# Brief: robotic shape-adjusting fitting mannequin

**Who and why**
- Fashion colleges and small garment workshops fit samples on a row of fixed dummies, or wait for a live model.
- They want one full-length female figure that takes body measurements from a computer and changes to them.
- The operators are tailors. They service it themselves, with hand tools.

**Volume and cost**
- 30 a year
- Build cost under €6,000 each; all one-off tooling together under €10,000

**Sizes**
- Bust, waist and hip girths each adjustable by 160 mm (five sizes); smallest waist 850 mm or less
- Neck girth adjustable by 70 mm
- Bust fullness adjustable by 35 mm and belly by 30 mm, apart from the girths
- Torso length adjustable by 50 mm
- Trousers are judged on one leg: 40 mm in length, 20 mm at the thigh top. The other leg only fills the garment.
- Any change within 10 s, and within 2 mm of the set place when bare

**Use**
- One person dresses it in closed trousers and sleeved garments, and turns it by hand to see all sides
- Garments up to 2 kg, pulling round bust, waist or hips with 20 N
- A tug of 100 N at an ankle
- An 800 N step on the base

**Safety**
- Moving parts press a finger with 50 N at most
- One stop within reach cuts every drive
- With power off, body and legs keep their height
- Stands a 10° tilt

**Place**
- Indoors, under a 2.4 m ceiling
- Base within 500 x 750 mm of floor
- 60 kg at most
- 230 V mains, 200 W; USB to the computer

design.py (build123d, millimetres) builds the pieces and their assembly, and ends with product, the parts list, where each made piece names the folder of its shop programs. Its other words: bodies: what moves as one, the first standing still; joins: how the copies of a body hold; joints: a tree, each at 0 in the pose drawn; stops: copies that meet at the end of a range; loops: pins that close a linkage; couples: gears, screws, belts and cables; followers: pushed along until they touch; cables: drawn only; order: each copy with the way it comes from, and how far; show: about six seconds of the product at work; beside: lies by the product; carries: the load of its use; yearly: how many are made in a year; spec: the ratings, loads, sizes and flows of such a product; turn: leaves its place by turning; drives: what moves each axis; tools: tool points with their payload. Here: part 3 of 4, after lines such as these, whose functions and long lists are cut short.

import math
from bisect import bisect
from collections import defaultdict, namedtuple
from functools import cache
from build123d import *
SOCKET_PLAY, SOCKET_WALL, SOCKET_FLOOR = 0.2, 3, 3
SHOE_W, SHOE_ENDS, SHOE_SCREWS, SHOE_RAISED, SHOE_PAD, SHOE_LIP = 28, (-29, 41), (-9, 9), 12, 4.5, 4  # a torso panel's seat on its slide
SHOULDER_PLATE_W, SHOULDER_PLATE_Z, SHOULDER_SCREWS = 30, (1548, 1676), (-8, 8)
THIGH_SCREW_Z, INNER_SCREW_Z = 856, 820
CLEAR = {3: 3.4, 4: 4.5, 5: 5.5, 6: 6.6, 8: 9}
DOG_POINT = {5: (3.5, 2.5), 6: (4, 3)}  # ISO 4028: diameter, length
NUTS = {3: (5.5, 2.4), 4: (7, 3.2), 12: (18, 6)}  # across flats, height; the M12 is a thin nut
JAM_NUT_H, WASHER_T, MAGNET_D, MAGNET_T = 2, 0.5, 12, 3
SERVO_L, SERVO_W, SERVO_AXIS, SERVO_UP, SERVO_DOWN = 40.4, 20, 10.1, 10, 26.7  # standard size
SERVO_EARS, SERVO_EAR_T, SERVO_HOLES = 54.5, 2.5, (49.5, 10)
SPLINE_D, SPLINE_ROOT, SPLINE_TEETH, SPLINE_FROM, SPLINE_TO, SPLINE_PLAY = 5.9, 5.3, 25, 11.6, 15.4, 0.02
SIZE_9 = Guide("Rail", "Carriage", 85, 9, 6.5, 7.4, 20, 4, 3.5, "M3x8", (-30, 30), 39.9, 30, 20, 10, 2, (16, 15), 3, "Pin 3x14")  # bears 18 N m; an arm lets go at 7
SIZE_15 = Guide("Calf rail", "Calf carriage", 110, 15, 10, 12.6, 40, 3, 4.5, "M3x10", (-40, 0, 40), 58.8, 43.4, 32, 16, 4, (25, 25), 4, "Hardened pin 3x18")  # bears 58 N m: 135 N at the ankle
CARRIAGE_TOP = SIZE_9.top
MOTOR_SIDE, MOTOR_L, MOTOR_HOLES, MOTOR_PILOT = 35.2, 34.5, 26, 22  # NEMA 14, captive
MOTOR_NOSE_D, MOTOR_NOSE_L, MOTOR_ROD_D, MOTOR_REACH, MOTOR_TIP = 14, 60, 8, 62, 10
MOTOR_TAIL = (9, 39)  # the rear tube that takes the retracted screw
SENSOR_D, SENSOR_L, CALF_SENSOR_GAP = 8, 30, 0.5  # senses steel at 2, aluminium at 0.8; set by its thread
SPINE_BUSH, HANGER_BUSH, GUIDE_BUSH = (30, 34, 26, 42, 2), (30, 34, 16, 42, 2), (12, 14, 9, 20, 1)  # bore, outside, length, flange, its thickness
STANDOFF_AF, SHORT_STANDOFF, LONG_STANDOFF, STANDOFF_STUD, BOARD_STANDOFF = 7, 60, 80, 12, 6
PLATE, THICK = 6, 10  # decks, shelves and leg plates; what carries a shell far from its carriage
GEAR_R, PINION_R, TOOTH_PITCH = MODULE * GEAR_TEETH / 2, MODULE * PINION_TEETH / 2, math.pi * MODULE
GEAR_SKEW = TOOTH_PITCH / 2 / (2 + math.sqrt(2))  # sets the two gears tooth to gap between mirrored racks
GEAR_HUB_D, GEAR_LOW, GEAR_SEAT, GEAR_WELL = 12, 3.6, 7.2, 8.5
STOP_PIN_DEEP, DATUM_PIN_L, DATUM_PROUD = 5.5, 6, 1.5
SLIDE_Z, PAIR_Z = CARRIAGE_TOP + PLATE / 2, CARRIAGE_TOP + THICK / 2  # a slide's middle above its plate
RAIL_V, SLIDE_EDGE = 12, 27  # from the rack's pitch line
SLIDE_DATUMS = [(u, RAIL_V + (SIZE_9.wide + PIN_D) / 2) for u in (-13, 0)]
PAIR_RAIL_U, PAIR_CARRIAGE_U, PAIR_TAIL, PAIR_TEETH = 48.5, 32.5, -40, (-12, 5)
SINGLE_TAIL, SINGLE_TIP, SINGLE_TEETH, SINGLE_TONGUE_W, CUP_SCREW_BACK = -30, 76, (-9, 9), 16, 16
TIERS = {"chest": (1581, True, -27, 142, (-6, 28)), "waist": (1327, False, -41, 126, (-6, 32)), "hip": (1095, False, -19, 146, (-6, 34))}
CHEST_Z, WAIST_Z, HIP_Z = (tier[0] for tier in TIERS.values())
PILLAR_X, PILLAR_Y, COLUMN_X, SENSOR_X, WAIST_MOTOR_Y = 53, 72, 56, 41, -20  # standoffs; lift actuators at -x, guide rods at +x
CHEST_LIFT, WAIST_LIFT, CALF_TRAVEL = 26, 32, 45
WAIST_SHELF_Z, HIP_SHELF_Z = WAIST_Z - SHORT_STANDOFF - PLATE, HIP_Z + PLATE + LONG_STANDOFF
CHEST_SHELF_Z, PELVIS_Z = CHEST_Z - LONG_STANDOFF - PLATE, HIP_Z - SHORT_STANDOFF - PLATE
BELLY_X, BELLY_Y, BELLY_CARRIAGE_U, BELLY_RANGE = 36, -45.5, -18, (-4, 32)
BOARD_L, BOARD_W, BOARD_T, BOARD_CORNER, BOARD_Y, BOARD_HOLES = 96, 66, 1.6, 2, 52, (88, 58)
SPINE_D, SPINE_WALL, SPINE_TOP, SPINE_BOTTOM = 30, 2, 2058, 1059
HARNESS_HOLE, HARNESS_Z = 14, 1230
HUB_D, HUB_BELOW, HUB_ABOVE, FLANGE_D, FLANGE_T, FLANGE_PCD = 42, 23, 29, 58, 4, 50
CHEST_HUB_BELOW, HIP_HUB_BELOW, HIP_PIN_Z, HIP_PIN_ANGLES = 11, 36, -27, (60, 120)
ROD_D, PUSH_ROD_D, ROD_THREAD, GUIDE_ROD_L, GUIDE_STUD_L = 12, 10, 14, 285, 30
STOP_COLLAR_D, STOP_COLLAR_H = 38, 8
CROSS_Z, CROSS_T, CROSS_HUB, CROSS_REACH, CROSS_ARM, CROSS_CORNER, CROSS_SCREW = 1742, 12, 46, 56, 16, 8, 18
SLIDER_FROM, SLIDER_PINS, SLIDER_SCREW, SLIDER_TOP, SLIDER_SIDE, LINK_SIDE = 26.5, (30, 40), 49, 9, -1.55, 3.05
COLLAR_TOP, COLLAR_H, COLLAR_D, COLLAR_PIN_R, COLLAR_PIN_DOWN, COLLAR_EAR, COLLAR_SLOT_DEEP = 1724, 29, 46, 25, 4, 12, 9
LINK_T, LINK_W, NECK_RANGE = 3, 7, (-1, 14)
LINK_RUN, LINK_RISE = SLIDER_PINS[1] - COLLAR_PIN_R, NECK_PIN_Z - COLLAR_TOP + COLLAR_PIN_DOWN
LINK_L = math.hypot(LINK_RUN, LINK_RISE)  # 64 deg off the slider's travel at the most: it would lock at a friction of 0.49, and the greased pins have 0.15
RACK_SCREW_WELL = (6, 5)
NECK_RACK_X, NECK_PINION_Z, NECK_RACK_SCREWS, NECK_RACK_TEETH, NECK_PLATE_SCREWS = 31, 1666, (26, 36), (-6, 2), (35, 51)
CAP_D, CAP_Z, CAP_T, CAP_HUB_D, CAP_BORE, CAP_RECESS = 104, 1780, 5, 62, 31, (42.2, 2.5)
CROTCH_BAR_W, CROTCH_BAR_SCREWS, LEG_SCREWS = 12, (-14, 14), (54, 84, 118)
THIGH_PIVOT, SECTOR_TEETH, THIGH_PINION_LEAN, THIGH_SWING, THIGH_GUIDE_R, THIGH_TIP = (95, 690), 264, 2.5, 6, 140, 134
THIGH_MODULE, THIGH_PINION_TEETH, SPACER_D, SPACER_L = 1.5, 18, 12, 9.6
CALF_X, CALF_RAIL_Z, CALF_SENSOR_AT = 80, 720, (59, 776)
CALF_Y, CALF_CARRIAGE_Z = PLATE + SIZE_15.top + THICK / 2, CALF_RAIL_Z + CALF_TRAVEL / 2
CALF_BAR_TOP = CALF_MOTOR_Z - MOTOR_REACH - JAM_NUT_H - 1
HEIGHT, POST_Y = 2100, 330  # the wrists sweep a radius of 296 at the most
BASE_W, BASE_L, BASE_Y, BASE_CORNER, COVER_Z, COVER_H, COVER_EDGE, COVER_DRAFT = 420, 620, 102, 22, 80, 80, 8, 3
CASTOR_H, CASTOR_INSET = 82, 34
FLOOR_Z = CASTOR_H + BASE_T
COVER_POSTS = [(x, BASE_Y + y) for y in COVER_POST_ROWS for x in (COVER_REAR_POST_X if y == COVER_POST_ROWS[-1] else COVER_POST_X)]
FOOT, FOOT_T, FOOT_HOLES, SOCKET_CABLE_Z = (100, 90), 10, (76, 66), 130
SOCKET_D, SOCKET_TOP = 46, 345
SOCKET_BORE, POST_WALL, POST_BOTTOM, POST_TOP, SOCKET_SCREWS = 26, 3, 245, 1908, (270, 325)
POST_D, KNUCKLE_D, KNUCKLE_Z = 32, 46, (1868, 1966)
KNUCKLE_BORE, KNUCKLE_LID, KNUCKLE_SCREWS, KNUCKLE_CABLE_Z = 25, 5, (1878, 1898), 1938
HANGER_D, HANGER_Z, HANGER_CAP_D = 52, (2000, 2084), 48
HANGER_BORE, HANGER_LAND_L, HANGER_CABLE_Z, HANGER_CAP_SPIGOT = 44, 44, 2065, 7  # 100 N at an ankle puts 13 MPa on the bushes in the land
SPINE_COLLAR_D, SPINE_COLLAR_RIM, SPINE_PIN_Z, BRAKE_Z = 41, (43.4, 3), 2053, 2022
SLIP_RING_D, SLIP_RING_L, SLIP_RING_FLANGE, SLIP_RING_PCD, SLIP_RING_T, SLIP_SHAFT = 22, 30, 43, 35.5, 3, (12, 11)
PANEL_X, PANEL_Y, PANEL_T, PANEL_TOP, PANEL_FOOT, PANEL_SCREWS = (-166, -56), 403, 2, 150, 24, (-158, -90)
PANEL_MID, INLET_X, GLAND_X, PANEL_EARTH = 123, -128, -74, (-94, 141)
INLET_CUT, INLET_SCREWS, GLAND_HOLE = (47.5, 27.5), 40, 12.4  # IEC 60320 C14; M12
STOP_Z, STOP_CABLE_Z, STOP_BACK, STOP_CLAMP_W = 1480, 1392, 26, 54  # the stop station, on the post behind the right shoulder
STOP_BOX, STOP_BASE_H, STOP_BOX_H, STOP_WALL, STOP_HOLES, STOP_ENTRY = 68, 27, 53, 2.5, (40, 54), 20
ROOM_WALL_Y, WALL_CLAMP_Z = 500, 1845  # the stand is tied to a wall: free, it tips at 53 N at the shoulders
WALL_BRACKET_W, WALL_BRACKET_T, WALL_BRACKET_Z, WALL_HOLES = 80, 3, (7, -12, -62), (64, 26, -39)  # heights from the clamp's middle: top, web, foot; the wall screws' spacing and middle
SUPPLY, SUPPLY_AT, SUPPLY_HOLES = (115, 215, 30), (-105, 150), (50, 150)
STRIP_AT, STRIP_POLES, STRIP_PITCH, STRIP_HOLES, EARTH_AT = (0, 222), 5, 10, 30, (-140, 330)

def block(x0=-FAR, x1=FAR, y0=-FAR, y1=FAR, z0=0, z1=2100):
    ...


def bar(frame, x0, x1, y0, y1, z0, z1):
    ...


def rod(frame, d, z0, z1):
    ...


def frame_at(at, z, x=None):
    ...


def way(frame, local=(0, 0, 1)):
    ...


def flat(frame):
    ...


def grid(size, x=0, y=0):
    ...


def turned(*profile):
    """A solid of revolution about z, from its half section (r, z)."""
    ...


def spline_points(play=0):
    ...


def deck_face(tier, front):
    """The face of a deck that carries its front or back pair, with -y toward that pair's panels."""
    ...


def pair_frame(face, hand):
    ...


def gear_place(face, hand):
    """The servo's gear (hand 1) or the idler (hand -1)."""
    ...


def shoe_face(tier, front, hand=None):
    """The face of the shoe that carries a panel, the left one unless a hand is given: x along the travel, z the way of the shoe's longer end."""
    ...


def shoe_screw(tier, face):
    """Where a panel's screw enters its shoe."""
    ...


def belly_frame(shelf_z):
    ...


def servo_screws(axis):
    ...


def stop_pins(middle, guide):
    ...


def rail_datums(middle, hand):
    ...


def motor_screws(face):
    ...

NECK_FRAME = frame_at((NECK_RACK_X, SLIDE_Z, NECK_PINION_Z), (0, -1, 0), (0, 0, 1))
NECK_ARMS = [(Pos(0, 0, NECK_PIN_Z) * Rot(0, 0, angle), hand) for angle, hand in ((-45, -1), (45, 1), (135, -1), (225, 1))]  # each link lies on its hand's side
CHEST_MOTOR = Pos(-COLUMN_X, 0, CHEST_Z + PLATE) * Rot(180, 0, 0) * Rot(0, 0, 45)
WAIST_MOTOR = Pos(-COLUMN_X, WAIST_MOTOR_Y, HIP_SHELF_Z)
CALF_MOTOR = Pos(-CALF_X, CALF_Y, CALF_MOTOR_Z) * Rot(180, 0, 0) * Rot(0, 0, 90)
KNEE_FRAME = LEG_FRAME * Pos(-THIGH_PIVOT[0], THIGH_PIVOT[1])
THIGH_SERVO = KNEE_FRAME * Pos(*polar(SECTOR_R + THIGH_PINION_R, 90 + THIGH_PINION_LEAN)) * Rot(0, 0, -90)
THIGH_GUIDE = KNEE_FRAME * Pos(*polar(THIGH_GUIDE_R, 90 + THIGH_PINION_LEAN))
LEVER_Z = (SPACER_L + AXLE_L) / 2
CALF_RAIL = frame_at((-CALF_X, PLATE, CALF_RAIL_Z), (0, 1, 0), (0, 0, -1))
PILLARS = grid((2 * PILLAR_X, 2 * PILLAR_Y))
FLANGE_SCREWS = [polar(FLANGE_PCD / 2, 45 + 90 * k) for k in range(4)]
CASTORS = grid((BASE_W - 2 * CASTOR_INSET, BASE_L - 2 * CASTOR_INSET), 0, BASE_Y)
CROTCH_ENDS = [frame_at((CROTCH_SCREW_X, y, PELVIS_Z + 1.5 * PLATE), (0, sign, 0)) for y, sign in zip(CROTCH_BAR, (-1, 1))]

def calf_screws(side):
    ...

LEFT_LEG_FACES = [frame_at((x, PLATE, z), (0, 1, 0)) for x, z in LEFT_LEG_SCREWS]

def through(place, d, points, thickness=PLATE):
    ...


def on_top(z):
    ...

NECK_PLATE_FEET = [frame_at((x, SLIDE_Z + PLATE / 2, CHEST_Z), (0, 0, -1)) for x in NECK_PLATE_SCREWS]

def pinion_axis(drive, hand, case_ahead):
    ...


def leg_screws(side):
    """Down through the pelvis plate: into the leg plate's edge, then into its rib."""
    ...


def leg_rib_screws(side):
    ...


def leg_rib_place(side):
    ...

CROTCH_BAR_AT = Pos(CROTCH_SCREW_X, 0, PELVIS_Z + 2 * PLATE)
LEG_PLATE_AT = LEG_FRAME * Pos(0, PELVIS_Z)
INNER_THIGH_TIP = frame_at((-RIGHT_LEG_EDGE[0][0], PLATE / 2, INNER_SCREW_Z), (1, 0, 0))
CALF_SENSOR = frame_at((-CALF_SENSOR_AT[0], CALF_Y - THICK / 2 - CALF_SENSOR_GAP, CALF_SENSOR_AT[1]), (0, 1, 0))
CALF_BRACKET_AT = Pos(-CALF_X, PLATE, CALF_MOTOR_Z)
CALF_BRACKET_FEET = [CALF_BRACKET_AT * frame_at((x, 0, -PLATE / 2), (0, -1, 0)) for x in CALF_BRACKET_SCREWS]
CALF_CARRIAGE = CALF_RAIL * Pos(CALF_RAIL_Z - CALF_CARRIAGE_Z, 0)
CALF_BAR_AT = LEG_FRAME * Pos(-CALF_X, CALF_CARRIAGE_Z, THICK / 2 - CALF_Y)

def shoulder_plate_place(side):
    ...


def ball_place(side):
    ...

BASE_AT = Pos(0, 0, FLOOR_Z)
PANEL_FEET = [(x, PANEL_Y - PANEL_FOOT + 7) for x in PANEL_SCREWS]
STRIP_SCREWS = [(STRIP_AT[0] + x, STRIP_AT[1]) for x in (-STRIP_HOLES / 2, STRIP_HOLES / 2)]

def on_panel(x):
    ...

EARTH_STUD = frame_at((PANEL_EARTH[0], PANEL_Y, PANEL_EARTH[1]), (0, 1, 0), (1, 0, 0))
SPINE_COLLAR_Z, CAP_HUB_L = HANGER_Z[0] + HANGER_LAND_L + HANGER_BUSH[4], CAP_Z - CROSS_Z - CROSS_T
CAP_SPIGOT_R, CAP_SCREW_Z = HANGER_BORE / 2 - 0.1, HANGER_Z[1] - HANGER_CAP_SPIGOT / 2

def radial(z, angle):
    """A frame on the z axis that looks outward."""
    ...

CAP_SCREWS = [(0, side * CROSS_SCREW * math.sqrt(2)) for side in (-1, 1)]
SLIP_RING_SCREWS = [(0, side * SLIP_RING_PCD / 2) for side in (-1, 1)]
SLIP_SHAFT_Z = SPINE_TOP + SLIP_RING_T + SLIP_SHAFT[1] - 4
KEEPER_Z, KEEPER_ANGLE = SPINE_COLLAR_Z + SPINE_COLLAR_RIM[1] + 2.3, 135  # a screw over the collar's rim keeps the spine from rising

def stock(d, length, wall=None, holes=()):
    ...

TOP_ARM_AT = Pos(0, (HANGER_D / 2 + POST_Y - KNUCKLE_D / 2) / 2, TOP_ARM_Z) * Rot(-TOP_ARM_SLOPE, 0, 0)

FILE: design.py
def make_bush(size):
    inside, outside, length, flange, t = size
    return turned((inside / 2 + 0.04, t), (flange / 2, t), (flange / 2, 0), (outside / 2, 0), (outside / 2, t + 0.8 - length), (outside / 2 - 0.3, t - length), (inside / 2 + 0.04, t - length))


def make_standoff(d, flats, length, male):
    """Stands on z = 0, its male end, if it has one, below."""
    depth = min(3 * d, length - 1)
    with BuildPart() as standoff:
        with BuildSketch():
            RegularPolygon(flats / 2, 6, major_radius=False, rotation=30)
        extrude(amount=length)
        add(rod(Pos(), d, length - depth, length), mode=Mode.SUBTRACT)
        add(rod(Pos(), d, -male, 0) if male else rod(Pos(), d, 0, depth), mode=Mode.ADD if male else Mode.SUBTRACT)
    return standoff.part


def make_servo_case():
    middle = SERVO_AXIS - SERVO_L / 2
    with BuildPart() as case:
        with BuildSketch(Plane.XY.offset(-SERVO_DOWN)):
            with Locations((middle, 0)):
                RectangleRounded(SERVO_L, SERVO_W, 1)
        extrude(amount=SERVO_DOWN + SERVO_UP)
        with BuildSketch():  # ears
            with Locations((middle, 0)):
                RectangleRounded(SERVO_EARS, SERVO_W, 1.6)
                with GridLocations(*SERVO_HOLES, 2, 2):
                    Circle(2.2, mode=Mode.SUBTRACT)
        extrude(amount=SERVO_EAR_T)
        add([rod(Pos(), 13, SERVO_UP, SPLINE_FROM), rod(Pos(-8, 0), 10, SERVO_UP, SPLINE_FROM)])
        add(rod(Pos(), SPLINE_D + 0.1, 8, SPLINE_FROM), mode=Mode.SUBTRACT)
    return case.part


def make_servo_output():
    shoulder = GEAR_LOW + PLATE + SERVO_EAR_T
    with BuildPart() as output:
        add(rod(Pos(), SPLINE_D, 8.05, shoulder))
        with BuildSketch(Plane.XY.offset(shoulder)):
            Polygon(*spline_points(), align=None)
        extrude(amount=SPLINE_TO - shoulder)
        add(rod(Pos(), 3, SPLINE_TO - 5.5, SPLINE_TO), mode=Mode.SUBTRACT)
    return output.part


def rail_section(guide, length, play):
    wide, waist, top = guide.width / 2 + play, guide.waist / 2 + play, guide.height
    side = [(wide, -play), (wide, top - 3.6), (waist, top - 2.7), (waist, top - 2.1), (wide, top - 1.3), (wide, top + play)]
    with BuildPart() as section:
        with BuildSketch(Plane.YZ):
            Polygon(*side, *((-y, z) for y, z in side[::-1]), align=None)
        extrude(amount=length / 2, both=True)
    return section.part


def make_rail(guide=SIZE_9):
    with BuildPart() as rail:
        add(rail_section(guide, guide.length, 0))
        with Locations((0, 0, guide.height)):
            with GridLocations(guide.pitch, 1, guide.holes, 1):
                CounterBoreHole(1.75, 3, guide.sink)
    return rail.part


def make_carriage(guide=SIZE_9):
    with BuildPart() as carriage:
        add(block(-guide.block / 2, guide.block / 2, -guide.wide / 2, guide.wide / 2, guide.gap, guide.top))
        add(block(-guide.long / 2, guide.long / 2, 0.3 - guide.wide / 2, guide.wide / 2 - 0.3, guide.gap, guide.top - 0.4))  # end caps
        add([rail_section(guide, guide.long, 0.04), *through(Pos(0, 0, guide.top), 3, grid(guide.pattern), guide.deep)], mode=Mode.SUBTRACT)
    return carriage.part


def make_actuator_case():
    with BuildPart() as case:
        with BuildSketch():
            Rectangle(MOTOR_SIDE, MOTOR_SIDE)
            chamfer(vertices(), 2.5)
        extrude(amount=-MOTOR_L)
        add([rod(Pos(), MOTOR_PILOT, 0, 2), rod(Pos(), MOTOR_NOSE_D, 2, MOTOR_NOSE_L), rod(Pos(), MOTOR_TAIL[0], -MOTOR_L - MOTOR_TAIL[1], -MOTOR_L)])
        add([rod(Pos(), MOTOR_ROD_D + 0.1, 0, MOTOR_NOSE_L), *through(Pos(), 3, grid((MOTOR_HOLES,) * 2), 4.5)], mode=Mode.SUBTRACT)
    return case.part


def make_actuator_rod():
    return turned((0, MOTOR_REACH + MOTOR_TIP), (2, MOTOR_REACH + MOTOR_TIP), (2, MOTOR_REACH), (MOTOR_ROD_D / 2, MOTOR_REACH), (MOTOR_ROD_D / 2, 0), (0, 0))


def make_home_switch():
    return turned((0, 0), (SENSOR_D / 2, 0), (SENSOR_D / 2, 4 - SENSOR_L), (2.5, 3 - SENSOR_L), (2.5, -SENSOR_L), (0, -SENSOR_L))


def hexagon_nut(d, flats, height):
    with BuildPart() as nut:
        with BuildSketch():
            RegularPolygon(flats / 2, 6, major_radius=False)
            Circle(d / 2, mode=Mode.SUBTRACT)
        extrude(amount=height)
    return nut.part


def make_nut(d):
    return hexagon_nut(d, *NUTS[d])


def make_switch_nut():
    return hexagon_nut(SENSOR_D, 13, 4)


def make_jam_nut():
    return hexagon_nut(4, NUTS[4][0], JAM_NUT_H)


def make_slip_ring_body():
    with BuildPart() as body:
        add([rod(Pos(), SLIP_RING_D, -SLIP_RING_L, 0), rod(Pos(), SLIP_RING_FLANGE, 0, SLIP_RING_T)])
        add([rod(Pos(), SLIP_SHAFT[0] + 0.1, -10, SLIP_RING_T), *through(Pos(0, 0, SLIP_RING_T), CLEAR[3], SLIP_RING_SCREWS, SLIP_RING_T)], mode=Mode.SUBTRACT)
    return body.part


def make_slip_ring_shaft():
    """The part that stands still; its leads leave at the side."""
    return stock(SLIP_SHAFT[0], SLIP_RING_T + SLIP_SHAFT[1] + 10)


CASTOR_FOOT, CASTOR_WHEEL, DIAL_Z = Pos(0, -6), Pos(0, 44, 27) * Rot(0, 90, 0), (34, 47)


def make_castor_body():
    with BuildPart() as body:
        add(turned((0, 70), (30, 70), (36, 62), (37, 30), (33, 18), (24, 14), (0, 14)).moved(CASTOR_FOOT))
        add([block(-19, 19, 0, 54, 18, 62), rod(Pos(), 56, 70, CASTOR_H), rod(Pos(), 12, CASTOR_H, CASTOR_H + 15)])
        add([bar(CASTOR_FOOT, -28, 28, -40, 0, *DIAL_Z), rod(CASTOR_FOOT, 56, *DIAL_Z), rod(CASTOR_FOOT, 16, 0, DIAL_Z[0]), rod(CASTOR_WHEEL, 44, -13, 13)], mode=Mode.SUBTRACT)
        add(rod(CASTOR_WHEEL, 8, -13, 13))
    return body.part


def make_castor_dial():
    with BuildPart() as dial:
        with BuildSketch(Plane.XY.offset(DIAL_Z[0])):
            Circle(27.5)
            with PolarLocations(28.5, 14):
                Circle(3.5, mode=Mode.SUBTRACT)
        extrude(amount=DIAL_Z[1] - DIAL_Z[0])
    return dial.part


def make_castor_foot():
    return turned((0, DIAL_Z[0]), (8, DIAL_Z[0]), (8, 10), (19, 9), (21, 0), (0, 0))


def make_castor_wheel():
    return turned((4, 12), (18, 12), (21, 9), (21, -9), (18, -12), (4, -12))


def make_supply():
    width, length, height = SUPPLY
    with BuildPart() as supply:
        add(block(-width / 2, width / 2, -length / 2, length / 2, 0, height))
        add(block(y0=length / 2 - 17, z0=8), mode=Mode.SUBTRACT)
        add(block(-44, 44, length / 2 - 15, length / 2 - 2, 8, 20))  # terminals
        with BuildSketch(Plane.XY.offset(height)):  # vents
            with Locations((0, -8)):
                with GridLocations(34, 16, 3, 11):
                    Rectangle(26, 5)
        extrude(amount=-1, mode=Mode.SUBTRACT)
        add(through(Pos(0, 0, 5), 4, grid(SUPPLY_HOLES), 5), mode=Mode.SUBTRACT)
    return supply.part


INLET_SOCKET = (-13.5, 24, 16, 17)  # its middle, width, height and depth


def make_inlet():
    (length, width), (x, wide, high, deep) = INLET_CUT, INLET_SOCKET
    with BuildPart() as inlet:
        with BuildSketch():
            RectangleRounded(51.5, 31, 2)
            SlotOverall(50, 12, rotation=90)
            with GridLocations(1, INLET_SCREWS, 1, 2):
                Circle(CLEAR[3] / 2, mode=Mode.SUBTRACT)
        extrude(amount=3)
        add([block(0.2 - length / 2, length / 2 - 0.2, 0.2 - width / 2, width / 2 - 0.2, -24, 0), block(8, 20, -10, 10, 3, 7)])  # body, rocker
        add([block(x - high / 2, x + high / 2, -wide / 2, wide / 2, 3 - deep, 3), block(-3, 4, -12, 12, 2, 3)], mode=Mode.SUBTRACT)  # socket, fuse drawer
    return inlet.part


def make_cord_connector():
    x, wide, high, deep = INLET_SOCKET
    with BuildPart() as connector:
        add([block(x - high / 2 - 0.02, x + high / 2 + 0.02, -wide / 2, wide / 2, 3 - deep, 3), block(x - 10, x + 10, -14, 14, 3, 32)])
        add(turned((0, 52), (4.5, 52), (7, 32), (0, 32)).moved(Pos(x, 0)))
    return connector.part


def make_mains_plug():
    with BuildPart() as plug:
        with BuildSketch():
            Trapezoid(50, 48, 78)
            fillet(vertices(), 8)
        extrude(amount=20)
        add([block(-14.3, -8, -13, -9, 20, 37.5), block(8, 14.3, -13, -9, 20, 37.5), block(-2, 2, 7, 15, 20, 42.5)])  # BS 1363
    return plug.part


def make_usb_adapter():
    with BuildPart() as adapter:
        with BuildSketch():
            RectangleRounded(18, 46, 3)
        extrude(amount=9)
        add(block(-6, 6, 23, 35, 2.25, 6.75))  # USB-A
    return adapter.part


STOP_ENTRY_AT = Pos(0, -STOP_BOX / 2, STOP_BASE_H / 2) * Rot(90, 0, 0)


def stop_box(z0, z1, open_z):
    """One half of the stop station's box, open at its lower or upper end."""
    with BuildPart() as half:
        with BuildSketch(Plane.XY.offset(z0)):
            RectangleRounded(STOP_BOX, STOP_BOX, 5)
        extrude(amount=z1 - z0)
        with BuildSketch(Plane.XY.offset(open_z)):
            RectangleRounded(STOP_BOX - 2 * STOP_WALL, STOP_BOX - 2 * STOP_WALL, 3)
        extrude(amount=z1 - z0 - STOP_WALL, both=True, mode=Mode.SUBTRACT)
    return half.part


def make_stop_base():
    with BuildPart() as base:
        add(stop_box(0, STOP_BASE_H, STOP_BASE_H))
        add(rod(STOP_ENTRY_AT, STOP_ENTRY + 5, -9, -1))
        add([rod(STOP_ENTRY_AT, STOP_ENTRY, -9, 0), *through(Pos(0, 0, STOP_WALL), CLEAR[4], grid(STOP_HOLES), STOP_WALL)], mode=Mode.SUBTRACT)
    return base.part


def make_stop_lid():
    with BuildPart() as lid:
        add(stop_box(STOP_BASE_H, STOP_BOX_H, STOP_BASE_H))
        fillet(lid.edges().group_by(Axis.Z)[-1], 2)
        add([rod(Pos(), 22.2, STOP_BASE_H, STOP_BOX_H), *through(Pos(0, 0, STOP_BOX_H), 6, grid((STOP_BOX - 13,) * 2), 1.5)], mode=Mode.SUBTRACT)
    return lid.part


def make_stop_button():
    with BuildPart() as button:
        add(turned((0, 39), (11, 38), (17, 34), (20, 28), (20, 20), (9, 20), (9, 11), (14.75, 11), (14.75, 0), (11, 0), (11, -STOP_WALL), (14.5, -STOP_WALL), (14.5, -13), (0, -13)).moved(Pos(0, 0, STOP_BOX_H)))
        add(block(-15, 15, -14, 14, 6, STOP_BOX_H - 13))
    return button.part


def make_stop_gland():
    with BuildPart() as gland:
        add(turned((3.1, 26), (8, 26), (11.5, 20), (11.5, 7), (STOP_ENTRY / 2, 7), (STOP_ENTRY / 2, -8), (3.1, -8)))
        with BuildSketch():
            RegularPolygon(12, 6, major_radius=False)
            Circle(STOP_ENTRY / 2, mode=Mode.SUBTRACT)
        extrude(amount=5)
    return gland.part


def make_gland():
    with BuildPart() as gland:
        add(turned((2.1, 22), (6, 22), (8.3, 17), (8.3, 5.5), (6, 5.5), (6, -8), (2.1, -8)))
        with BuildSketch():
            RegularPolygon(7.5, 6, major_radius=False)
            Circle(6, mode=Mode.SUBTRACT)
        extrude(amount=3.5)
    return gland.part


def make_gland_nut():
    return hexagon_nut(12, 17, -5)


def make_grommet():
    """Its sleeve is squeezed into the harness's hole."""
    return turned((5, 1.5), (9, 1.5), (9, 0), (HARNESS_HOLE / 2 + 0.15, 0), (HARNESS_HOLE / 2 + 0.15, -4.5), (5, -4.5))


def make_terminal_strip():
    with BuildPart() as strip:
        add(block(-STRIP_POLES * STRIP_PITCH / 2, STRIP_POLES * STRIP_PITCH / 2, -9, 9, 0, 5))
        with Locations((0, 0, 8)):
            with GridLocations(STRIP_PITCH, 1, STRIP_POLES, 1):
                Box(4, 18, 12)
        add(through(Pos(0, 0, 5), CLEAR[3], [(-STRIP_HOLES / 2, 0), (STRIP_HOLES / 2, 0)], 5), mode=Mode.SUBTRACT)
    return strip.part


def make_toothed_washer():
    return turned((2.15, 0), (4, 0), (4, 0.5), (2.15, 0.5))


def make_earth_tag():
    with BuildPart() as tag:
        with BuildSketch():
            Circle(4.5)
            Rectangle(4, 16, align=(Align.CENTER, Align.MIN))
            Circle(2.15, mode=Mode.SUBTRACT)
        extrude(amount=1)
    return tag.part


# ================================================================ where every copy lies, what it moves with, and the order in which it goes in
PLACES, BODIES = defaultdict(list), defaultdict(list, frame=[])
JOINS, JOINTS, STOPS, LOOPS, COUPLES, FOLLOWERS, DRIVES, ORDER = [], [], [], [], [], [], [], []
UP, DOWN, FRONT, BACK, LEFT, RIGHT = (0, 0, 1), (0, 0, -1), (0, -1, 0), (0, 1, 0), (1, 0, 0), (-1, 0, 0)
FLIP, SIDES = Rot(180, 0, 0), {1: "left", -1: "right"}
SERVO, ACTUATOR = ("Servo case", "Servo output"), ("Actuator case", "Actuator rod")
LOCKED = ", thread lock"  # screws with a short grip, through plastic, or under a turning part
PATCHED = ", nylon patch"  # the same through ABS or polycarbonate, which a liquid would crack


def xyz(vector):
    return [round(value, 4) + 0 for value in Vector(vector)]


def copy(name, place, body):
    PLACES[name].append(place)
    BODIES[body].append(f"{name}-{len(PLACES[name])}")
    return BODIES[body][-1]


def step(steps, names, side, travel):
    """side is the way they come from, or a list of moves from their place outward."""
    steps.append({"put": names, "path": [xyz(move) for move in side]} if isinstance(side, list) else {"put": names, "from": xyz(side), "travel": travel})
    return names


def fit(steps, name, places, body, side=None, travel=30, join=None):
    """Copies of one piece go in, along their own z axis unless a side is given."""
    places = places if isinstance(places, list) else [places]
    names = step(steps, [copy(name, place, body) for place in places], side or way(places[0]), travel)
    JOINS.extend([each, *join] for each in names if join)
    return names[0]


def screws(steps, size, places, body, kind="Screw", lock=""):
    return fit(steps, f"{kind} {size}{lock}", places, body, travel=int(size.split("x")[1]) + 8)


def group(steps, name, inner, side, travel=0):
    steps.append({"group": name, "steps": inner})
    step(steps, ["@" + name], side, travel)


def joint(name, kind, on, at, axis, span=None, **more):
    JOINTS.append({"name": name, "type": kind, "on": on, "moves": name, "at": xyz(at.position), "axis": xyz(axis), **({"range": list(span)} if span else {}), **more})
    return name


def drive(name, by, rated, peak, speed):
    DRIVES.append({"joint": name, "by": by, "rated": rated, "peak": peak, "speed": speed})


def mesh(follows, driver, ratio, between):
    COUPLES.append({"follows": follows, "drive": driver, "ratio": round(ratio, 6), "between": between})


SERVO_LEADS = {}  # by name: the body that the case is on, and a frame that looks along its lead


def fit_servo(steps, name, on, axis, phase):
    """From under the plate. Its output, turned by phase, is the body of the hinge that is returned."""
    seat, hinge = axis * Pos(0, 0, -PLATE - SERVO_EAR_T), joint(name + " gear", "hinge", on, axis, way(axis))
    unit = step(steps, [copy(SERVO[0], seat, on), copy(SERVO[1], seat * Rot(0, 0, phase), hinge)], -way(axis), 30)
    screws(steps, "M4x8", [at * FLIP for at in servo_screws(seat)], on, lock=LOCKED)
    SERVO_LEADS[name] = (on, seat * Pos(SERVO_AXIS, 0, 4 - SERVO_DOWN) * Rot(0, 90, 0))
    return hinge, unit


def fit_gear(steps, piece, hinge, axis, phase):
    wheel = fit(steps, piece, axis * Rot(0, 0, phase), hinge, travel=20)
    fit(steps, "Gear screw" + LOCKED, axis * Pos(0, 0, GEAR_SEAT), hinge, travel=12)
    return wheel


def fit_rail(steps, name, on, plate_copy, middle, offset, span, hand=0, guide=SIZE_9):
    """Datum pins, rail, carriage and the pins that keep it on; the carriage stands offset from the rail's middle."""
    joint(name, "slide", on, middle * Pos(offset, 0, guide.top), way(middle, LEFT), span)
    if hand:
        fit(steps, "Pin 3x6", [at * Pos(0, 0, DATUM_PROUD - DATUM_PIN_L) for at in rail_datums(middle, hand)], on, travel=8, join=(plate_copy, "press"))
    fit(steps, guide.rail, middle, on, travel=20)
    screws(steps, guide.screw, [middle * Pos(u, 0, guide.height - guide.sink) for u in guide.screws], on)
    fit(steps, guide.carriage, middle * Pos(offset, 0), name, [way(middle, ((guide.length + guide.long) / 2 + 1 - offset, 0, 0)), way(middle, (0, 0, 12))])
    fit(steps, guide.stop, [at * Pos(0, 0, -STOP_PIN_DEEP) for at in stop_pins(middle, guide)], on, travel=16, join=(plate_copy, "press"))

def fit_slide(steps, piece, name, frame, hand, carriage_u, shoe=None):
    """With its datum pins, and with its shoe if it is one of a pair."""
    inner, thickness = [], THICK if shoe else PLATE
    slide = fit(inner, piece, frame * Pos(0, 0, CARRIAGE_TOP + thickness / 2) * Rot(90 - 90 * hand, 0, 0), name)
    fit(inner, "Pin 3x6", [frame * Pos(carriage_u + u, hand * v, CARRIAGE_TOP - 2) for u, v in SLIDE_DATUMS], name, -way(frame), 8, (slide, "press"))
    if shoe:
        at = frame_at(shoe.position, way(shoe, LEFT), way(shoe, BACK))
        fit(inner, "Panel shoe", at, name, travel=10)
        screws(inner, "M3x16", [at * Pos(v, 0) for v in SHOE_SCREWS], name, "Sunk screw")
    group(steps, name + " slide", inner, way(frame), 14)
    screws(steps, f"M3x{thickness + 2}", [frame * Pos(u, v, CARRIAGE_TOP + thickness) for u, v in grid(SIZE_9.pattern, carriage_u, hand * RAIL_V)], name, lock=LOCKED)
    return slide


PANELS = []  # piece, body, and a frame that looks out along its screw


def fit_pair(steps, tier, on, deck_copy, front):
    """One servo spreads two panels as mirror images: its gear moves one rack, and through the idler the other."""
    face, span, phase = deck_face(tier, front), TIERS[tier][4], math.degrees(GEAR_SKEW / GEAR_R)
    half, piece = "front" if front else "back", "Shoulder slide" if tier == "chest" and front else f"{tier.title()} slide"
    names = {hand: f"{SIDES[round(way(face, (hand, 0, 0)).X)]} {half} {tier}" for hand in (1, -1)}
    hinge, unit = fit_servo(steps, f"{half} {tier}", on, gear_place(face, 1), phase)
    for hand in (1, -1):
        fit_rail(steps, names[hand], on, deck_copy, pair_frame(face, hand) * Pos(PAIR_RAIL_U, hand * RAIL_V), PAIR_CARRIAGE_U - PAIR_RAIL_U, span, hand)
    wheel = fit_gear(steps, "Drive gear", hinge, gear_place(face, 1), phase)
    idles = joint(f"{half} {tier} idler", "hinge", on, gear_place(face, -1), way(face))
    idler = fit(steps, "Idler gear", gear_place(face, -1) * Rot(0, 0, phase), idles, travel=20)
    fit(steps, "Shoulder screw" + LOCKED, gear_place(face, -1), on)
    slides = {hand: fit_slide(steps, piece, names[hand], pair_frame(face, hand), hand, PAIR_CARRIAGE_U, shoe_face(tier, front, hand)) for hand in (1, -1)}
    mesh(hinge, names[1], -math.degrees(1 / GEAR_R), [wheel, slides[1]])
    mesh(idles, hinge, -1, [idler, wheel])
    mesh(names[-1], idles, math.radians(GEAR_R), [slides[-1], idler])
    drive(names[1], unit, 65, 100, 10)  # a third of the servo's stall torque holds a band of 23 N; its torque limit is 2 N m
    PANELS.extend((f"{names[hand].capitalize()} panel", names[hand], shoe_screw(tier, shoe_face(tier, front, hand))) for hand in (1, -1))


def fit_single(steps, name, on, plate_copy, frame, hand, case_ahead, carriage_u, span):
    """Servo, pinion and one straight slide; returns the tongue's tip."""
    axis, phase = pinion_axis(frame, hand, case_ahead), hand * (90 - math.degrees(carriage_u / PINION_R)) - 180 * case_ahead
    hinge, unit = fit_servo(steps, name, on, axis, phase)
    fit_rail(steps, name, on, plate_copy, frame * Pos(0, hand * RAIL_V), carriage_u, span, hand)
    wheel = fit_gear(steps, "Pinion", hinge, axis, phase)
    mesh(hinge, name, -hand * math.degrees(1 / PINION_R), [wheel, fit_slide(steps, "Straight slide", name, frame * Pos(carriage_u, 0), hand, 0)])
    drive(name, unit, 50, 150, 10)
    return frame * Pos(carriage_u + SINGLE_TIP, hand * RAIL_V, SLIDE_Z)


def fit_panel(steps, piece, body, tip, travel=120):
    fit(steps, piece, Pos(), body, way(tip, LEFT), travel)
    fit(steps, "Screw M3x12" + LOCKED, tip * Pos(SOCKET_FLOOR, 0) * Rot(0, 90, 0), body, travel=60)


BOARDS = {}


def fit_board(steps, tier, body, shelf_z):
    holes, BOARDS[tier] = [Pos(x, y, shelf_z + PLATE) for x, y in grid(BOARD_HOLES, 0, BOARD_Y)], (body, Pos(0, BOARD_Y, shelf_z + PLATE + BOARD_STANDOFF))
    fit(steps, "Board standoff", holes, body, travel=14)
    fit(steps, "Tier board", BOARDS[tier][1], body, travel=15)
    screws(steps, "M3x6", [at * Pos(0, 0, BOARD_STANDOFF + BOARD_T) for at in holes], body)


def start_tier(tier, body):
    """The deck on its flange."""
    steps, z = [], TIERS[tier][0]
    deck_copy = fit(steps, f"{tier.title()} deck", on_top(z), body)
    flange = fit(steps, f"{tier.title()} flange", Pos(0, 0, z), body, DOWN, 40)
    screws(steps, "M3x10", [Pos(x, y, z - FLANGE_T) * FLIP for x, y in FLANGE_SCREWS], body)
    return steps, deck_copy, flange


def fit_actuator(steps, name, face, case_on, rod_on, rated=150, speed=5):
    drive(name, step(steps, [copy(ACTUATOR[0], face, case_on), copy(ACTUATOR[1], face, rod_on)], -way(face), 80), rated, 200, speed)
    screws(steps, "M3x10", [at * Pos(0, 0, PLATE) for at in motor_screws(face)], case_on)


def fit_lift(steps, name, face, case_on, push_rod_name):
    """The actuator, and the push rod that is thread-locked on its tip."""
    fit_actuator(steps, name, face, case_on, WAIST_ON)
    fit(steps, push_rod_name, face * Pos(0, 0, MOTOR_REACH), WAIST_ON, travel=15)


def fit_switch(steps, face, body, proud):
    fit(steps, "Home switch", face, body, travel=40)
    fit(steps, "Switch nut", face * Pos(0, 0, -proud - PLATE) * FLIP, body)


def at_pillars(z, points=PILLARS):
    return [Pos(x, y, z) for x, y in points]


def set_screw(steps, size, body, z, angle, out, centre=Pos()):
    return screws(steps, size, centre * radial(z, angle) * Pos(0, 0, out), body, "Set screw")


def dog_screw(d, length, body, z, angle, tube_d, centre=Pos()):
    fit(ORDER, f"Dog screw M{d}x{length}", centre * radial(z, angle) * Pos(0, 0, tube_d / 2 + length - DOG_POINT[d][1]), body)


def fit_grommet(body, z, angle, tube, tube_d, centre=Pos()):
    fit(ORDER, "Grommet", centre * radial(z, angle) * Pos(0, 0, tube_d / 2), body, travel=10, join=(tube, "press"))


# ---------------------------------------------------------------- stand
fit(ORDER, "Base plate", BASE_AT, "frame")
for x, y in CASTORS:
    parts = (("Castor body", Pos()), ("Castor dial", CASTOR_FOOT), ("Castor foot", CASTOR_FOOT), ("Castor wheel", CASTOR_WHEEL))
    step(ORDER, [copy(name, Pos(x, y) * at, "frame") for name, at in parts], DOWN, 30)
fit(ORDER, "Nut M12", at_pillars(FLOOR_Z, CASTORS), "frame")
POST_AT, steps = Pos(0, POST_Y), []
fit(steps, "Post socket", POST_AT * Pos(0, 0, FLOOR_Z + FOOT_T), "frame", join=(fit(steps, "Socket foot", POST_AT * Pos(0, 0, FLOOR_Z + FOOT_T), "frame"), "weld"))
group(ORDER, "socket", steps, UP, 30)
screws(ORDER, "M8x20", at_pillars(FLOOR_Z + FOOT_T, grid(FOOT_HOLES, 0, POST_Y)), "frame")
for angle in (-90, 0):
    fit_grommet("frame", SOCKET_CABLE_Z, angle, "Post socket-1", SOCKET_D, POST_AT)
fit(ORDER, "Power supply", Pos(*SUPPLY_AT, FLOOR_Z), "frame")
screws(ORDER, "M4x14", [at * FLIP for at in at_pillars(CASTOR_H, grid(SUPPLY_HOLES, *SUPPLY_AT))], "frame")
fit(ORDER, "Terminal strip", Pos(*STRIP_AT, FLOOR_Z), "frame")
screws(ORDER, "M3x12", at_pillars(FLOOR_Z + 5, STRIP_SCREWS), "frame", lock=LOCKED)
fit(ORDER, "Earth tag", Pos(*EARTH_AT, FLOOR_Z), "frame")
fit(ORDER, "Toothed washer", Pos(*EARTH_AT, FLOOR_Z + 1), "frame")
screws(ORDER, "M4x8", Pos(*EARTH_AT, FLOOR_Z + 1.5), "frame")
fit(ORDER, "Rear panel", Pos(0, PANEL_Y, FLOOR_Z), "frame")
screws(ORDER, "M4x8", at_pillars(FLOOR_Z + PANEL_T, PANEL_FEET), "frame", lock=LOCKED)
fit(ORDER, "Mains inlet", on_panel(INLET_X), "frame")
screws(ORDER, "M3x8", [on_panel(INLET_X) * Pos(0, side * INLET_SCREWS / 2, 3) for side in SIDES], "frame")
fit(ORDER, "Nut M3", [on_panel(INLET_X) * Pos(0, side * INLET_SCREWS / 2, -PANEL_T) * FLIP for side in SIDES], "frame")
screws(ORDER, "M4x8", EARTH_STUD, "frame")
PANEL_TAG = EARTH_STUD * Pos(0, 0, -PANEL_T - 0.5) * Rot(0, 180, 0)
for name, z in (("Toothed washer", -0.5), ("Earth tag", 0), ("Nut M4", 1)):
    fit(ORDER, name, PANEL_TAG * Pos(0, 0, z), "frame")
fit(ORDER, "Cable gland", on_panel(GLAND_X), "frame")
fit(ORDER, "Gland nut", on_panel(GLAND_X) * Pos(0, 0, -PANEL_T), "frame", FRONT, 10)
steps = []
fit(steps, "Cover post", at_pillars(FLOOR_Z, COVER_POSTS), "frame", DOWN, 90, (fit(steps, "Base cover", Pos(0, BASE_Y, COVER_Z), "frame"), "glue"))
group(ORDER, "cover", steps, UP, 280)
screws(ORDER, "M5x25", [at * FLIP for at in at_pillars(CASTOR_H, COVER_POSTS)], "frame")
post = fit(ORDER, "Post", POST_AT * Pos(0, 0, POST_BOTTOM), "frame", travel=120)
dog_screw(6, 10, "frame", SOCKET_SCREWS[0], 90, POST_D, POST_AT)
set_screw(ORDER, "M6x6", "frame", SOCKET_SCREWS[1], 90, POST_D / 2 + 6, POST_AT)

STOP_AT, steps = frame_at((-STOP_BACK, POST_Y, STOP_Z), RIGHT, FRONT), []
STOP_CLAMP_Z = [STOP_Z + side * STOP_HOLES[1] / 2 for side in (-1, 1)]
fit(steps, "Stop station base", STOP_AT, "frame")
for z in STOP_CLAMP_Z:
    fit(steps, "Stop clamp", POST_AT * Pos(0, 0, z + THICK / 2), "frame", LEFT, 10)
    screws(steps, "M4x10", [STOP_AT * Pos(side * STOP_HOLES[0] / 2, z - STOP_Z, STOP_WALL) for side in (-1, 1)], "frame", lock=PATCHED)
fit(steps, "Stop station gland", STOP_AT * STOP_ENTRY_AT, "frame")
step(steps, [copy(name, STOP_AT, "frame") for name in ("Stop station lid", "Stop station button")], RIGHT, 40)
group(ORDER, "stop station", steps, UP, 510)
for z in STOP_CLAMP_Z:
    set_screw(ORDER, "M6x6", "frame", z, 0, POST_D / 2 + 6, POST_AT)
fit_grommet("frame", STOP_CABLE_Z, 180, post, POST_D, POST_AT)

steps, WALL_BRACKET_AT = [], Pos(0, POST_Y + STOP_BACK, WALL_CLAMP_Z)
fit(steps, "Stop clamp", POST_AT * Pos(0, 0, WALL_CLAMP_Z + THICK / 2) * Rot(0, 0, -90), "frame")
fit(steps, "Wall bracket", WALL_BRACKET_AT, "frame", BACK, 10)
screws(steps, "M4x10", [WALL_BRACKET_AT * frame_at((side * STOP_HOLES[0] / 2, WALL_BRACKET_T, 0), BACK) for side in SIDES], "frame", lock=LOCKED)
group(ORDER, "wall tie", steps, UP, 80)
set_screw(ORDER, "M6x6", "frame", WALL_CLAMP_Z, -90, POST_D / 2 + 6, POST_AT)

steps = []
top_arm = fit(steps, "Top arm", TOP_ARM_AT, "frame")
fit(steps, "Post sleeve", POST_AT * Pos(0, 0, KNUCKLE_Z[0]), "frame", BACK, join=(top_arm, "weld"))
hanger = fit(steps, "Hanger sleeve", Pos(0, 0, HANGER_Z[0]), "frame", FRONT, join=(top_arm, "weld"))
for seat in (Pos(0, 0, HANGER_Z[0]) * FLIP, Pos(0, 0, HANGER_Z[0] + HANGER_LAND_L)):
    fit(steps, "Hanger bush", seat, "frame", travel=60, join=(hanger, "press"))  # all bushes are sold oversize for an H7 seat, and drawn as fitted
group(ORDER, "gallows", steps, UP, 60)
dog_screw(6, 10, "frame", KNUCKLE_SCREWS[1], 90, POST_D, POST_AT)
set_screw(ORDER, "M6x6", "frame", KNUCKLE_SCREWS[0], 90, POST_D / 2 + 6, POST_AT)

# ---------------------------------------------------------------- spine, turned by hand against a nylon-tipped screw
spine = fit(ORDER, "Spine", Pos(0, 0, SPINE_BOTTOM), "turn", DOWN, 70)
fit(ORDER, "Spine collar", Pos(0, 0, SPINE_COLLAR_Z), "turn", travel=70)
for angle in (0, 180):
    dog_screw(5, 8, "turn", SPINE_PIN_Z, angle, SPINE_D)
step(ORDER, [copy("Slip ring body", Pos(0, 0, SPINE_TOP), "turn"), copy("Slip ring shaft", Pos(0, 0, SPINE_TOP - 10), "frame")], UP, 80)
fit(ORDER, "Button screw M3x8" + PATCHED, at_pillars(SPINE_TOP + SLIP_RING_T, SLIP_RING_SCREWS), "turn", travel=60)
set_screw(ORDER, "M4x20", "frame", SLIP_SHAFT_Z, 180, SLIP_SHAFT[0] / 2 + 20)
screws(ORDER, "M4x5", radial(KEEPER_Z, KEEPER_ANGLE) * Pos(0, 0, HANGER_D / 2 - 0.2), "frame", "Set screw", LOCKED)
joint("turn", "hinge", "frame", Pos(0, 0, BRAKE_Z), UP, holds_by=[fit(ORDER, "Friction screw", radial(BRAKE_Z, 0) * Pos(0, 0, SPINE_D / 2 + 12), "frame"), spine])
fit(ORDER, "Hanger cap", Pos(0, 0, HANGER_Z[1]), "frame")
set_screw(ORDER, "M3x4", "frame", CAP_SCREW_Z, 180, CAP_SPIGOT_R + 4)

# ---------------------------------------------------------------- chest and neck
WAIST_ON, CHEST_ON = joint("waist lift", "slide", "turn", Pos(0, 0, WAIST_Z), UP, (0, WAIST_LIFT)), joint("chest lift", "slide", "waist lift", Pos(0, 0, CHEST_Z), UP, (0, CHEST_LIFT))
steps, chest_deck, flange = start_tier("chest", CHEST_ON)
neck_tube = fit(steps, "Neck tube", Pos(0, 0, CHEST_Z - CHEST_HUB_BELOW), CHEST_ON, travel=50, join=(flange, "glue"))
fit(steps, "Spine bush", Pos(0, 0, CHEST_Z - CHEST_HUB_BELOW) * FLIP, CHEST_ON, join=(neck_tube, "press"))
fit_lift(steps, CHEST_ON, CHEST_MOTOR, CHEST_ON, "Long push rod")
upper_guide = fit(steps, "Guide bush", Pos(COLUMN_X, 0, CHEST_Z) * FLIP, CHEST_ON, join=(chest_deck, "press"))
CHEST_SENSOR, WAIST_SENSOR = Pos(SENSOR_X, 0, CHEST_Z) * FLIP, Pos(SENSOR_X, 0, HIP_Z + PLATE)
fit_switch(steps, CHEST_SENSOR, CHEST_ON, 0)
for front in (True, False):
    fit_pair(steps, "chest", CHEST_ON, chest_deck, front)
fit(steps, "Long standoff", at_pillars(CHEST_SHELF_Z + PLATE, PILLARS[1::2]), CHEST_ON, DOWN)
screws(steps, "M4x16", at_pillars(CHEST_Z + PLATE, PILLARS[1::2]), CHEST_ON)
inner = []
fit(inner, "Board shelf", on_top(CHEST_SHELF_Z), CHEST_ON)
fit_board(inner, "chest", CHEST_ON, CHEST_SHELF_Z)
group(steps, "chest shelf", inner, DOWN, 30)
screws(steps, "M4x16", [at * FLIP for at in at_pillars(CHEST_SHELF_Z, PILLARS[1::2])], CHEST_ON)

inner, neck_axis = [], pinion_axis(NECK_FRAME, 1, False)
fit(inner, "Neck plate", NECK_FRAME, CHEST_ON)
hinge, unit = fit_servo(inner, "neck", CHEST_ON, neck_axis, 90)
group(steps, "neck servo", inner, UP, 60)
fit(steps, "Sunk screw M3x16", NECK_PLATE_FEET, CHEST_ON, travel=50)
collar_rise = lambda out: LINK_RISE - math.sqrt(LINK_L ** 2 - (LINK_RUN + out) ** 2)
inner = []
joint("neck", "slide", CHEST_ON, Pos(0, 0, COLLAR_TOP), UP, [round(collar_rise(out), 2) for out in NECK_RANGE])
collar = fit(inner, "Neck collar", Pos(0, 0, COLLAR_TOP), "neck")
rack = fit(inner, "Neck rack", NECK_FRAME * Pos(0, 0, SLIDE_Z), "neck", DOWN)
screws(inner, "M3x30", [Pos(x, 0, COLLAR_TOP - RACK_SCREW_WELL[1]) for x in NECK_RACK_SCREWS], "neck")
group(steps, "neck collar", inner, UP, 120)
mesh(hinge, "neck", -math.degrees(1 / PINION_R), [fit_gear(steps, "Pinion", hinge, neck_axis, 90), rack])
drive("neck", unit, 50, 150, 10)
cross = fit(steps, "Neck cross", Pos(0, 0, CROSS_Z) * Rot(0, 0, 45), CHEST_ON, join=(neck_tube, "glue"))  # flush with the tube's end, its forks over the collar's ears
for (arm, hand), name in zip(NECK_ARMS, ("left front neck", "left back neck", "right back neck", "right front neck")):
    across, lower_pin = arm * Rot(90, 0, 0), arm * Pos(COLLAR_PIN_R, hand * LINK_SIDE, -LINK_RISE) * Rot(90, 0, 0)
    link_body = joint(name + " link", "hinge", "neck", lower_pin, way(across), [round(math.degrees(math.acos((LINK_RUN + out) / LINK_L) - math.atan2(LINK_RISE, LINK_RUN)), 2) for out in NECK_RANGE[::-1]])
    joint(name, "slide", CHEST_ON, arm * Pos(SLIDER_PINS[1], 0), way(arm, LEFT), NECK_RANGE)
    LOOPS.append({"between": [link_body, name], "at": xyz((arm * Pos(SLIDER_PINS[1], hand * LINK_SIDE)).position), "axis": xyz(way(across))})
    fit(steps, "Neck link", lower_pin * Rot(0, 0, math.degrees(math.atan2(LINK_RISE, LINK_RUN))) * Pos(LINK_L / 2, 0), link_body, [(0, 0, 10), way(arm, (4, 0, 0)), (0, 0, 40)])
    fit(steps, "Knurled pin", lower_pin * Pos(0, 0, -COLLAR_EAR / 2), "neck", -hand * way(across), 14, (collar, "press"))
    slider = fit(steps, "Neck slider", across * Pos(0, 0, -hand * SLIDER_SIDE), name, UP, 20)
    fit(steps, "Pin 3x16", across * Pos(SLIDER_PINS[1], 0, -CROSS_ARM / 2), name, travel=18, join=(slider, "press"))
    fit(steps, "Pin 3x8", arm * Pos(SLIDER_PINS[0], 0) * Rot(hand * 90, 0, 0), name, travel=10, join=(slider, "press"))  # in one cheek only, clear of the link
    PANELS.append((f"{name.capitalize()} panel", name, arm * Pos(SLIDER_SCREW, hand * SLIDER_SIDE, SLIDER_TOP + 5)))
for piece, body, seat in PANELS[-4:]:
    fit(steps, piece, Pos(), body, [(0, 0, 3), way(seat, (60, 0, 0))])
    screws(steps, "M3x12", seat, body, lock=LOCKED)
del PANELS[-4:]
fit(steps, "Spine bush", Pos(0, 0, CROSS_Z + CROSS_T), CHEST_ON, join=(neck_tube, "press"))
fit(steps, "Neck cap", Pos(0, 0, CAP_Z), CHEST_ON, travel=40)
screws(steps, "M4x40", at_pillars(CAP_Z + CAP_T, CAP_SCREWS), CHEST_ON, "Sunk screw")
for side in SIDES:
    body = f"{SIDES[side]} front chest"
    fit(steps, "Shoulder plate", shoulder_plate_place(side), body, travel=10)
    screws(steps, "M4x20", [shoulder_plate_place(side) * Pos(y, 0) for y in SHOULDER_SCREWS], body, "Sunk screw")
    fit(steps, "Ball stud", ball_place(side), body, travel=20)  # tightened while a spanner reaches its hexagon
group(ORDER, "chest tier", steps, DOWN, 740)

# ---------------------------------------------------------------- waist
steps, waist_deck, flange = start_tier("waist", WAIST_ON)
for seat in (Pos(0, 0, WAIST_Z + HUB_ABOVE), Pos(0, 0, WAIST_Z - HUB_BELOW) * FLIP):
    fit(steps, "Spine bush", seat, WAIST_ON, join=(flange, "press"))
for front in (True, False):
    fit_pair(steps, "waist", WAIST_ON, waist_deck, front)
fit(steps, "Short standoff", [at * FLIP for at in at_pillars(WAIST_Z)], WAIST_ON, DOWN)


def start_shelf(tier, body, z, belly):
    inner = []
    tip = fit_single(inner, belly, body, fit(inner, "Shelf", on_top(z), body), belly_frame(z), 1, True, BELLY_CARRIAGE_U, BELLY_RANGE)
    fit_board(inner, tier, body, z)
    return inner, (f"{belly.capitalize()} panel", belly, tip)


inner, upper_belly = start_shelf("waist", WAIST_ON, WAIST_SHELF_Z, "upper belly")
group(steps, "waist shelf", inner, DOWN, 60)
screws(steps, "M4x16", [at * FLIP for at in at_pillars(WAIST_SHELF_Z)], WAIST_ON)
fit(steps, "Guide rod", Pos(COLUMN_X, 0, WAIST_Z) * FLIP, WAIST_ON, DOWN, 100)
screws(steps, "M6x30", Pos(COLUMN_X, 0, WAIST_Z + (PLATE + GUIDE_STUD_L) / 2), WAIST_ON, "Stud")
fit(steps, "Guide rod", Pos(COLUMN_X, 0, WAIST_Z + PLATE), WAIST_ON, travel=40)


def fit_stop_collar(steps, z, side, travel):
    return fit(steps, "Stop collar", Pos(COLUMN_X, 0, z), WAIST_ON, side, travel)


def lock_stop_collar(steps, z):
    set_screw(steps, "M5x12", WAIST_ON, z + STOP_COLLAR_H / 2, 0, ROD_D / 2 + 12, Pos(COLUMN_X, 0))


UPPER_STOP_Z, LOWER_STOP_Z = CHEST_Z - GUIDE_BUSH[4] - STOP_COLLAR_H, HIP_Z + PLATE + GUIDE_BUSH[4]
STOPS.append({"joint": CHEST_ON, "at": 0, "between": [upper_guide, fit_stop_collar(steps, UPPER_STOP_Z, UP, 60)]})
lock_stop_collar(steps, UPPER_STOP_Z)
group(ORDER, "waist tier", steps, DOWN, 580)
fit(ORDER, "Shoulder screw" + LOCKED, Pos(*flat(CHEST_MOTOR), WAIST_Z + PLATE) * FLIP, WAIST_ON, travel=100)

# ---------------------------------------------------------------- hips, pinned to the spine
steps, hip_deck, flange = start_tier("hip", "turn")
lower_guide = fit(steps, "Guide bush", Pos(COLUMN_X, 0, HIP_Z + PLATE), "turn", join=(hip_deck, "press"))
fit_switch(steps, WAIST_SENSOR, "turn", 0)
for front in (True, False):
    fit_pair(steps, "hip", "turn", hip_deck, front)
fit(steps, "Long standoff", at_pillars(HIP_Z + PLATE), "turn")
fit(steps, "Short standoff", [at * FLIP for at in at_pillars(HIP_Z)], "turn", DOWN)
STOPS.append({"joint": WAIST_ON, "at": 0, "between": [fit_stop_collar(steps, LOWER_STOP_Z, UP, 30), lower_guide]})
inner, lower_belly = start_shelf("hip", "turn", HIP_SHELF_Z, "lower belly")
fit_lift(inner, WAIST_ON, WAIST_MOTOR, "turn", "Short push rod")
group(steps, "hip shelf", inner, UP, 90)
screws(steps, "M4x16", at_pillars(HIP_SHELF_Z + PLATE), "turn")
group(ORDER, "hip tier", steps, DOWN, 320)
for angle in HIP_PIN_ANGLES:
    dog_screw(6, 10, "turn", HIP_Z + HIP_PIN_Z, angle, SPINE_D)
fit_grommet("turn", HARNESS_Z, 90, spine, SPINE_D)
lock_stop_collar(ORDER, LOWER_STOP_Z)
fit(ORDER, "Shoulder screw" + LOCKED, Pos(*flat(WAIST_MOTOR), WAIST_Z), WAIST_ON, [(0, 0, 45), (-150, 0, 0)])

# ---------------------------------------------------------------- pelvis and legs
steps = []
fit(steps, "Pelvis plate", on_top(PELVIS_Z), "turn")
fit(steps, "Crotch bar", CROTCH_BAR_AT, "turn")
screws(steps, "M3x12", [CROTCH_BAR_AT * Pos(0, y) for y in CROTCH_BAR_SCREWS], "turn", lock=LOCKED)


def fit_leg_rib(steps, side):
    fit(steps, "Leg rib", leg_rib_place(side), "turn", FRONT)
    screws(steps, "M3x16", [at * Pos(0, 0, PLATE) for at in leg_rib_screws(side)], "turn")


inner, calf_steps = [], []
leg = fit(inner, "Right leg plate", LEG_PLATE_AT, "turn")
fit_leg_rib(inner, -1)
fit_rail(inner, "calf", "turn", leg, CALF_RAIL, CALF_RAIL_Z - CALF_CARRIAGE_Z, (0, CALF_TRAVEL), guide=SIZE_15)
fit_switch(inner, CALF_SENSOR, "turn", CALF_SENSOR.position.Y - PLATE)
fit(calf_steps, "Calf bracket", CALF_BRACKET_AT, "turn")
fit_actuator(calf_steps, "calf", CALF_MOTOR, "turn", "calf", 120, 6)
fit(calf_steps, "Jam nut", Pos(-CALF_X, CALF_Y, CALF_BAR_TOP), "calf", DOWN, 12)
fit(calf_steps, "Calf bar", CALF_BAR_AT, "calf", DOWN, 12)  # spun on, set square to the bracket, and locked by the nut
group(inner, "calf drive", calf_steps, BACK, 30)
screws(inner, "M3x16", [at * Pos(0, 0, PLATE) for at in CALF_BRACKET_FEET], "turn")
CALF_BAR_SCREWS = [CALF_CARRIAGE * Pos(u, v, SIZE_15.top + THICK) for u, v in grid(SIZE_15.pattern)]
fit(inner, "Washer M3", CALF_BAR_SCREWS, "calf", travel=5)
screws(inner, "M3x14", [at * Pos(0, 0, WASHER_T) for at in CALF_BAR_SCREWS], "calf", lock=LOCKED)
hinge, unit = fit_servo(inner, "thigh", "turn", THIGH_SERVO, THIGH_PINION_LEAN)
joint("thigh", "hinge", "turn", KNEE_FRAME, way(KNEE_FRAME), (0, THIGH_SWING))
fit(inner, "Lever spacer", [KNEE_FRAME, THIGH_GUIDE], "turn")
lever = fit(inner, "Thigh lever", KNEE_FRAME * Pos(0, 0, LEVER_Z), "thigh")
fit(inner, "Shoulder screw" + LOCKED, [KNEE_FRAME, THIGH_GUIDE], "turn")
mesh(hinge, "thigh", -SECTOR_TEETH / THIGH_PINION_TEETH, [fit_gear(inner, "Thigh pinion", hinge, THIGH_SERVO, THIGH_PINION_LEAN), lever])
drive("thigh", unit, 9, 27, 2)
group(steps, "right leg", inner, DOWN, 30)
screws(steps, "M3x16", [at * Pos(0, 0, PLATE) for at in leg_screws(-1)], "turn")
fit(steps, "Crotch saddle", Pos(), "turn", [(0, 0, -125), (0, -220, 0)])
for end in CROTCH_ENDS:
    fit(steps, "Screw M3x12" + LOCKED, end * Pos(0, 0, SOCKET_FLOOR), "turn", travel=60)
fit(steps, "Right calf", Pos(), "calf", DOWN, 320)
for face in calf_screws(-1):
    fit(steps, "Screw M3x12" + LOCKED, face * Pos(0, 0, SOCKET_FLOOR), "calf", travel=60)
fit_panel(steps, "Inner thigh panel", "turn", INNER_THIGH_TIP * Rot(0, -90, 0), 80)
fit_panel(steps, "Outer thigh panel", "thigh", frame_at((-THIGH_TIP, -LEVER_Z, THIGH_SCREW_Z), UP, RIGHT))
inner = []
thigh = fit(inner, "Left thigh", Pos(), "turn")
fit(inner, "Left shin", Pos(), "turn", Vector(-1, 3, -12).normalized(), join=(thigh, "glue"))
frame_steps = []
fit(frame_steps, "Left leg plate", LEG_PLATE_AT, "turn")
fit_leg_rib(frame_steps, 1)
group(inner, "left leg frame", frame_steps, UP, 300)
fit(inner, "Screw M4x10" + LOCKED, [face * Pos(0, 0, SOCKET_FLOOR) for face in LEFT_LEG_FACES], "turn", travel=100)
group(steps, "left leg", inner, DOWN, 100)
screws(steps, "M3x16", [at * Pos(0, 0, PLATE) for at in leg_screws(1)], "turn")
group(ORDER, "legs", steps, [(0, 0, -60), (0, -250, 0)])
for x, y in PILLARS:
    fit(ORDER, "Screw M4x16", Pos(x, y, PELVIS_Z) * FLIP, "turn", [(0, 0, -20), (x, y, 0)])
